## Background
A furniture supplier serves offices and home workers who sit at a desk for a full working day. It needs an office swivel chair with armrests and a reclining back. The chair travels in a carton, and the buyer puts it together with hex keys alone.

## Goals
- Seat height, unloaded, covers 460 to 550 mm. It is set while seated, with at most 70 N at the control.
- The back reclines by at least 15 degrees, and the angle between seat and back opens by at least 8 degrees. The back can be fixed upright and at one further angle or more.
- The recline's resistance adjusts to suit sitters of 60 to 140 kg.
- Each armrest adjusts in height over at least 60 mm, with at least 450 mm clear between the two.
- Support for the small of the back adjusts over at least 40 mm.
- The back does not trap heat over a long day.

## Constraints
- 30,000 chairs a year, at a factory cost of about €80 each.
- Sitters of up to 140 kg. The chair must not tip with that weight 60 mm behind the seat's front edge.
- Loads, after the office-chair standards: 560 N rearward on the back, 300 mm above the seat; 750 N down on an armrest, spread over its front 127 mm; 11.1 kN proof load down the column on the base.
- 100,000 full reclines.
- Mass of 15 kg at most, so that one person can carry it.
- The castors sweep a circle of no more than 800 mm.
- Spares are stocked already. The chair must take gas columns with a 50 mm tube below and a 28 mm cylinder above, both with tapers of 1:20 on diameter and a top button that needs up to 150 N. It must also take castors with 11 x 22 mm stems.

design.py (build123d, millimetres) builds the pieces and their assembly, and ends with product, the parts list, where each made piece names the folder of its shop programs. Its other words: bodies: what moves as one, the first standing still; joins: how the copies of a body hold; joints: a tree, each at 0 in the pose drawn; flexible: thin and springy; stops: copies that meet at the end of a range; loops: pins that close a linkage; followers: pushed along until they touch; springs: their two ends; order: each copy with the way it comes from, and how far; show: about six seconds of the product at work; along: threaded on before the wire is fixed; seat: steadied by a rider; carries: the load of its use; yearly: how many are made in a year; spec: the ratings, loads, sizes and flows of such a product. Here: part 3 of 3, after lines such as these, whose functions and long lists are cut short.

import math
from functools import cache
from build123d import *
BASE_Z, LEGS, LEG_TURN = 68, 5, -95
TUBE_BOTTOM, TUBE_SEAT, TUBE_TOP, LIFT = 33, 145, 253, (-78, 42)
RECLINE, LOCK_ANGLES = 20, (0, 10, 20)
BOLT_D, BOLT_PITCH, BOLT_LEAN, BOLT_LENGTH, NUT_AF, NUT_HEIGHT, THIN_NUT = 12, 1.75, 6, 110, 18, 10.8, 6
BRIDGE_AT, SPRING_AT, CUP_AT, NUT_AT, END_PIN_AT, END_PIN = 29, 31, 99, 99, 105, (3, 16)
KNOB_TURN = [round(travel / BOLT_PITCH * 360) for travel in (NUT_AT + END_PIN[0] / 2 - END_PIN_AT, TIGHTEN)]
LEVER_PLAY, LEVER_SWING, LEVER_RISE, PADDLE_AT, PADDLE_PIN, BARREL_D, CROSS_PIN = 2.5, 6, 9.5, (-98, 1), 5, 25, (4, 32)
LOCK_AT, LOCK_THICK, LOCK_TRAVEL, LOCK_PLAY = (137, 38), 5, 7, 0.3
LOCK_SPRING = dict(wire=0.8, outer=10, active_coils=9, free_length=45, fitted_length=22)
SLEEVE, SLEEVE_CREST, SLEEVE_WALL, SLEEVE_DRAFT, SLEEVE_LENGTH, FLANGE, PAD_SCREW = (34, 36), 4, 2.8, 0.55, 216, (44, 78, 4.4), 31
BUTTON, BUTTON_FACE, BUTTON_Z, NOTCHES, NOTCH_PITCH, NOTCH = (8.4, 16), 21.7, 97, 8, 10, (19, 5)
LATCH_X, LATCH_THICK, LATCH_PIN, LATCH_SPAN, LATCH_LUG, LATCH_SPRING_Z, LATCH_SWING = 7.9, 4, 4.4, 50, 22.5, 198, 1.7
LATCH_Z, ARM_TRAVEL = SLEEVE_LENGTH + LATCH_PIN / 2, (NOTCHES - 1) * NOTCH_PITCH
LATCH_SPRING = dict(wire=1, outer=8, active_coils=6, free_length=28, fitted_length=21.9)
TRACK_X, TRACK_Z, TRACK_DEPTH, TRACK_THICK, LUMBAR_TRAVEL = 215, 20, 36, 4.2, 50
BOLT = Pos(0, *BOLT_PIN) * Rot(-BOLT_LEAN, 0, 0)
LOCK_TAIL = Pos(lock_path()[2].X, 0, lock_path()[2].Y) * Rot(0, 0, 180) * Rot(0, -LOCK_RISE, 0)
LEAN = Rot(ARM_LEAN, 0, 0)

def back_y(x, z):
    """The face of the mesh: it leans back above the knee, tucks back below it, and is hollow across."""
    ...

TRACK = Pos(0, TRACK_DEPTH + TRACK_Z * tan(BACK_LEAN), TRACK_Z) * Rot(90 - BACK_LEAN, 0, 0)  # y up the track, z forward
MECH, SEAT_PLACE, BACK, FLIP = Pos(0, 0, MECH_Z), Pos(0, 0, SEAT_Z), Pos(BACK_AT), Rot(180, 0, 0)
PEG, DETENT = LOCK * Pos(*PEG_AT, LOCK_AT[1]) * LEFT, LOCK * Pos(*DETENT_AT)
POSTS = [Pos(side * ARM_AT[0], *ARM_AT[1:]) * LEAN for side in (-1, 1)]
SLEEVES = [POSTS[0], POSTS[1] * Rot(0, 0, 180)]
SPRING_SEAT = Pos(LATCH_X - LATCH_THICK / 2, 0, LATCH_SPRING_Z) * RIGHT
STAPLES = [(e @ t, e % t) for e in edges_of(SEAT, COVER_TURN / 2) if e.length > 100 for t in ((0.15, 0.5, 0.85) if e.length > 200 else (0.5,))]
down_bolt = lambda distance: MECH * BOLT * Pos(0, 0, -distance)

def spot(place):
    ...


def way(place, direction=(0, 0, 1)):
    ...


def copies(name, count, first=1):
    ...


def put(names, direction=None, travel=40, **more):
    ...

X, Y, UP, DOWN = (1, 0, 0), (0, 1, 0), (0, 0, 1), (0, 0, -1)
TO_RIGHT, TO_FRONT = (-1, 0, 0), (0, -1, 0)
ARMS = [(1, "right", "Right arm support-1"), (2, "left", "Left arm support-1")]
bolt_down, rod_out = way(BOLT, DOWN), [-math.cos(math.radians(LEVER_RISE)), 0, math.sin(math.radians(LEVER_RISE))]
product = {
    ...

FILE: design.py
    "stops": [
        {"joint": "recline", "at": 0, "between": ["Back carrier-1", "Buffer-2"]}, {"joint": "recline", "at": RECLINE, "between": ["Seat plate-1", "Buffer-2"]},
        *({"joint": "height lever", "at": at, "between": ["Height lever-1", "Housing-1"]} for at in (0, LEVER_SWING)),
        {"joint": "tension", "at": KNOB_TURN[0], "between": ["Tension nut-1", "End pin-1"]}, {"joint": "tension", "at": KNOB_TURN[1], "between": ["Spring cup-1", "Stop nut-2"]},
        {"joint": "lock", "at": -LOCK_TRAVEL, "between": ["Stop screw-1", "Back carrier-1"]}, {"joint": "lock", "at": 0, "between": ["Lock bar-1", "Back carrier-1"]},
        *({"joint": "lumbar", "at": at, "between": ["Lumbar pad-1", "Back frame-1"]} for at in (0, LUMBAR_TRAVEL)),
        *({"joint": f"{side} arm", "at": at, "between": [f"{piece}-{k}", support]} for k, side, support in ARMS for at, piece in ((0, "Arm sleeve"), (ARM_TRAVEL, "Arm latch"))),
    ],
    "springs": [
        {"copy": "Tension spring-1", "from": ["column", spot(down_bolt(SPRING_AT))], "to": ["knob", spot(down_bolt(CUP_AT))]},
        {"copy": "Lock spring-1", "from": ["back", spot(PEG * Pos(0, 0, LOCK_SPRING["fitted_length"]))], "to": ["lock", spot(PEG)]},
        *({"copy": f"Latch spring-{k}", "from": [f"{side} arm", spot(SLEEVES[k - 1] * SPRING_SEAT * Pos(0, 0, LATCH_SPRING["fitted_length"]))], "to": [f"{side} latch", spot(SLEEVES[k - 1] * SPRING_SEAT)]} for k, side, _ in ARMS),
    ],
    "order": [
        put("Hub ring-1"), put("Base-1", DOWN, 70),  # the base is moulded round the ring, and not slid on
        *(step for k in range(1, LEGS + 1) for step in ({"group": f"castor {k}", "steps": [put([f"Castor {part}-{k}" for part in ("stem", "body", "wheels")])]}, put(f"@castor {k}", DOWN))),
        put("Lower shroud-1", UP),
        {"group": "chair top", "steps": [
            put("Housing-1"), put("Column socket-1", DOWN), put("Bridge-1", UP, 70), put("Bush-3", TO_RIGHT, 10), put("Bush-4", X, 10),
            *(put(name, UP) for name in copies("Buffer", 3)), put("Stop pin-1", TO_RIGHT, 90),
            put("Back carrier-1", Y, 120), put("Carrier pin-1", TO_RIGHT, 110), put("Clip-2", UP, 20),
            # The cross pin is pressed at the bench, where a nest holds the lever on both sides of its bracket
            {"group": "lever", "steps": [put("Height lever-1"), put("Lever bracket-1", path=[[-4, 0, 0], [180 * v for v in rod_out]]), put("Cross pin-1", TO_FRONT)]},
            put("@lever", TO_RIGHT, 110), put(copies("Lever screw", 2), TO_RIGHT, 20), put("Height paddle-1", rod_out, 130), put("Paddle pin-1", TO_FRONT),
            # The paddle is moulded on to the bar, and not slid on
            put("Lock spring-1", UP), {"group": "lock", "steps": [put("Lock bar-1"), put("Lock paddle-1", way(LOCK_TAIL, X), 60)]}, put("@lock", TO_RIGHT, 120), put("Stop screw-1", UP),
            put("Detent nut-1", Y), put(["Detent plunger-1", "Detent ball-1"], DOWN, 40),
            {"group": "plate", "steps": [put("Seat plate-1"), put("Bush-1", TO_RIGHT, 10), put("Bush-2", X, 10), put("Eye bolt-1", way(BOLT), 130), put("Eye pin-1", TO_RIGHT, 90), put("Clip-4", DOWN, 20)]},
            put("@plate", way(BOLT), 130), put("Drive shoe-1", UP), put(["Seat pivot pin-1", "Carrier pin-2"], TO_RIGHT, 110), put("Clip-1", DOWN, 20), put("Clip-3", DOWN, 20),
            put("Nose guard-1", TO_FRONT, 100), put("Guard screw-1", UP),
            put("Spring seat-1", bolt_down, 100), put("Stop nut-1", bolt_down, 50), put("Stop nut-2", bolt_down, 50), put("Tension spring-1", bolt_down, 100),
            put("Spring cup-1", bolt_down), put("Thrust bearing-1", bolt_down),
            {"group": "knob", "steps": [put("Tension knob-1"), put("Tension nut-1", bolt_down)]}, put("@knob", bolt_down, 70),
            put("End pin-1", path=[[(BOLT_D + END_PIN[1]) / 2 + 0.5, 0, 0], [20 * v for v in bolt_down]]),
            {"group": "seat", "steps": [
                put("Seat board-1"), put(copies("Tee nut", 10), UP), put("Cushion-1", UP), put("Cover-1", UP, 80), put(copies("Staple", len(STAPLES)), DOWN),
                put("Under shell-1", DOWN), put(copies("Shell screw", 6), DOWN),
                *(step for k, side, support in ARMS for step in (
                    {"group": f"{side} arm", "steps": [
                        put(support), put(f"Arm sleeve-{k}", way(LEAN), 200),
                        put(f"Arm latch-{k}", way(LEAN), 130, turn={"at": spot(SLEEVES[k - 1] * Pos(LATCH_X, 0, LATCH_Z)), "axis": way(SLEEVES[k - 1], Y), "angle": 6.8}),
                        put(f"Latch spring-{k}", way(LEAN)), put(f"Arm pad-{k}", way(LEAN)), put(copies("Pad screw", 2, 2 * k - 1), way(LEAN, DOWN), 20)]},
                    put(f"@{side} arm", path=[[0, 0, -11], [(2 * k - 3) * 200, 0, 0]]))),
                put(copies("Seat washer", 6, 5), way(LEAN, DOWN), 30), put(copies("Seat bolt", 6, 5), DOWN, 30)]},
            put("@seat", UP, 60), put(copies("Seat washer", 4), DOWN, 10), put(copies("Seat bolt", 4), DOWN, 20),

            {"group": "back", "steps": [
                put("Back frame-1"), put(copies("Frame insert", 4), TO_FRONT, 70), put("Back bracket-1", Y, 140), put(copies("Frame bolt", 4), Y),
                put("Lumbar pad-1", way(TRACK), 60), *(put(copies(name, 2), way(TRACK, DOWN), 20) for name in ("Wave washer", "Lumbar washer", "Lumbar screw")),
                put("Mesh-1", TO_FRONT), put("Edge strip-1", TO_FRONT)]},  # the strip is sewn to the mesh first, and both go into the groove as one
            put("@back", Y, 120), put(copies("Carrier bolt", 3), DOWN, 20), put("Upper shroud-1", DOWN),
            put(["Lift tube-1", "Lift cylinder-1", "Lift button-1"], DOWN, 190)]},  # the gas lift goes into the socket while the housing lies in its nest
        put("@chair top", UP, 260),
    ],
    "show": [
        {"move": {"height lever": LEVER_SWING, "right latch": LATCH_SWING, "left latch": LATCH_SWING}, "seconds": 0.3},
        {"move": {"lift.slide": LIFT[1], "right arm": 6 * NOTCH_PITCH, "left arm": 6 * NOTCH_PITCH, "lumbar": 40}, "seconds": 1},
        {"move": {"height lever": 0, "right latch": 0, "left latch": 0, "tension": KNOB_TURN[1]}, "seconds": 0.4},
        {"move": {"recline": RECLINE}, "seconds": 1},
        {"move": {"lock": -LOCK_TRAVEL}, "seconds": 0.3},
        {"move": {"lift.turn": 360}, "seconds": 2},
        {"move": {"lock": 0}, "seconds": 0.3},
        {"move": {"recline": 0}, "seconds": 0.8},
    ],
    "carries": [{"on": ["Cover-1"], "newtons": 1400}],
    "spec": {"size": [None, None, 1058], "loads": [  # functional loads of the office chair standards
        {"on": "Back frame-1", "newtons": 560, "way": Y, "at": spot(BACK * Pos(0, back_y(0, 170), 170))},
        {"on": "Arm pad-1", "newtons": 750, "way": DOWN, "at": spot(POSTS[0] * Pos(0, 0, SLEEVE_LENGTH + 24))}]},
}
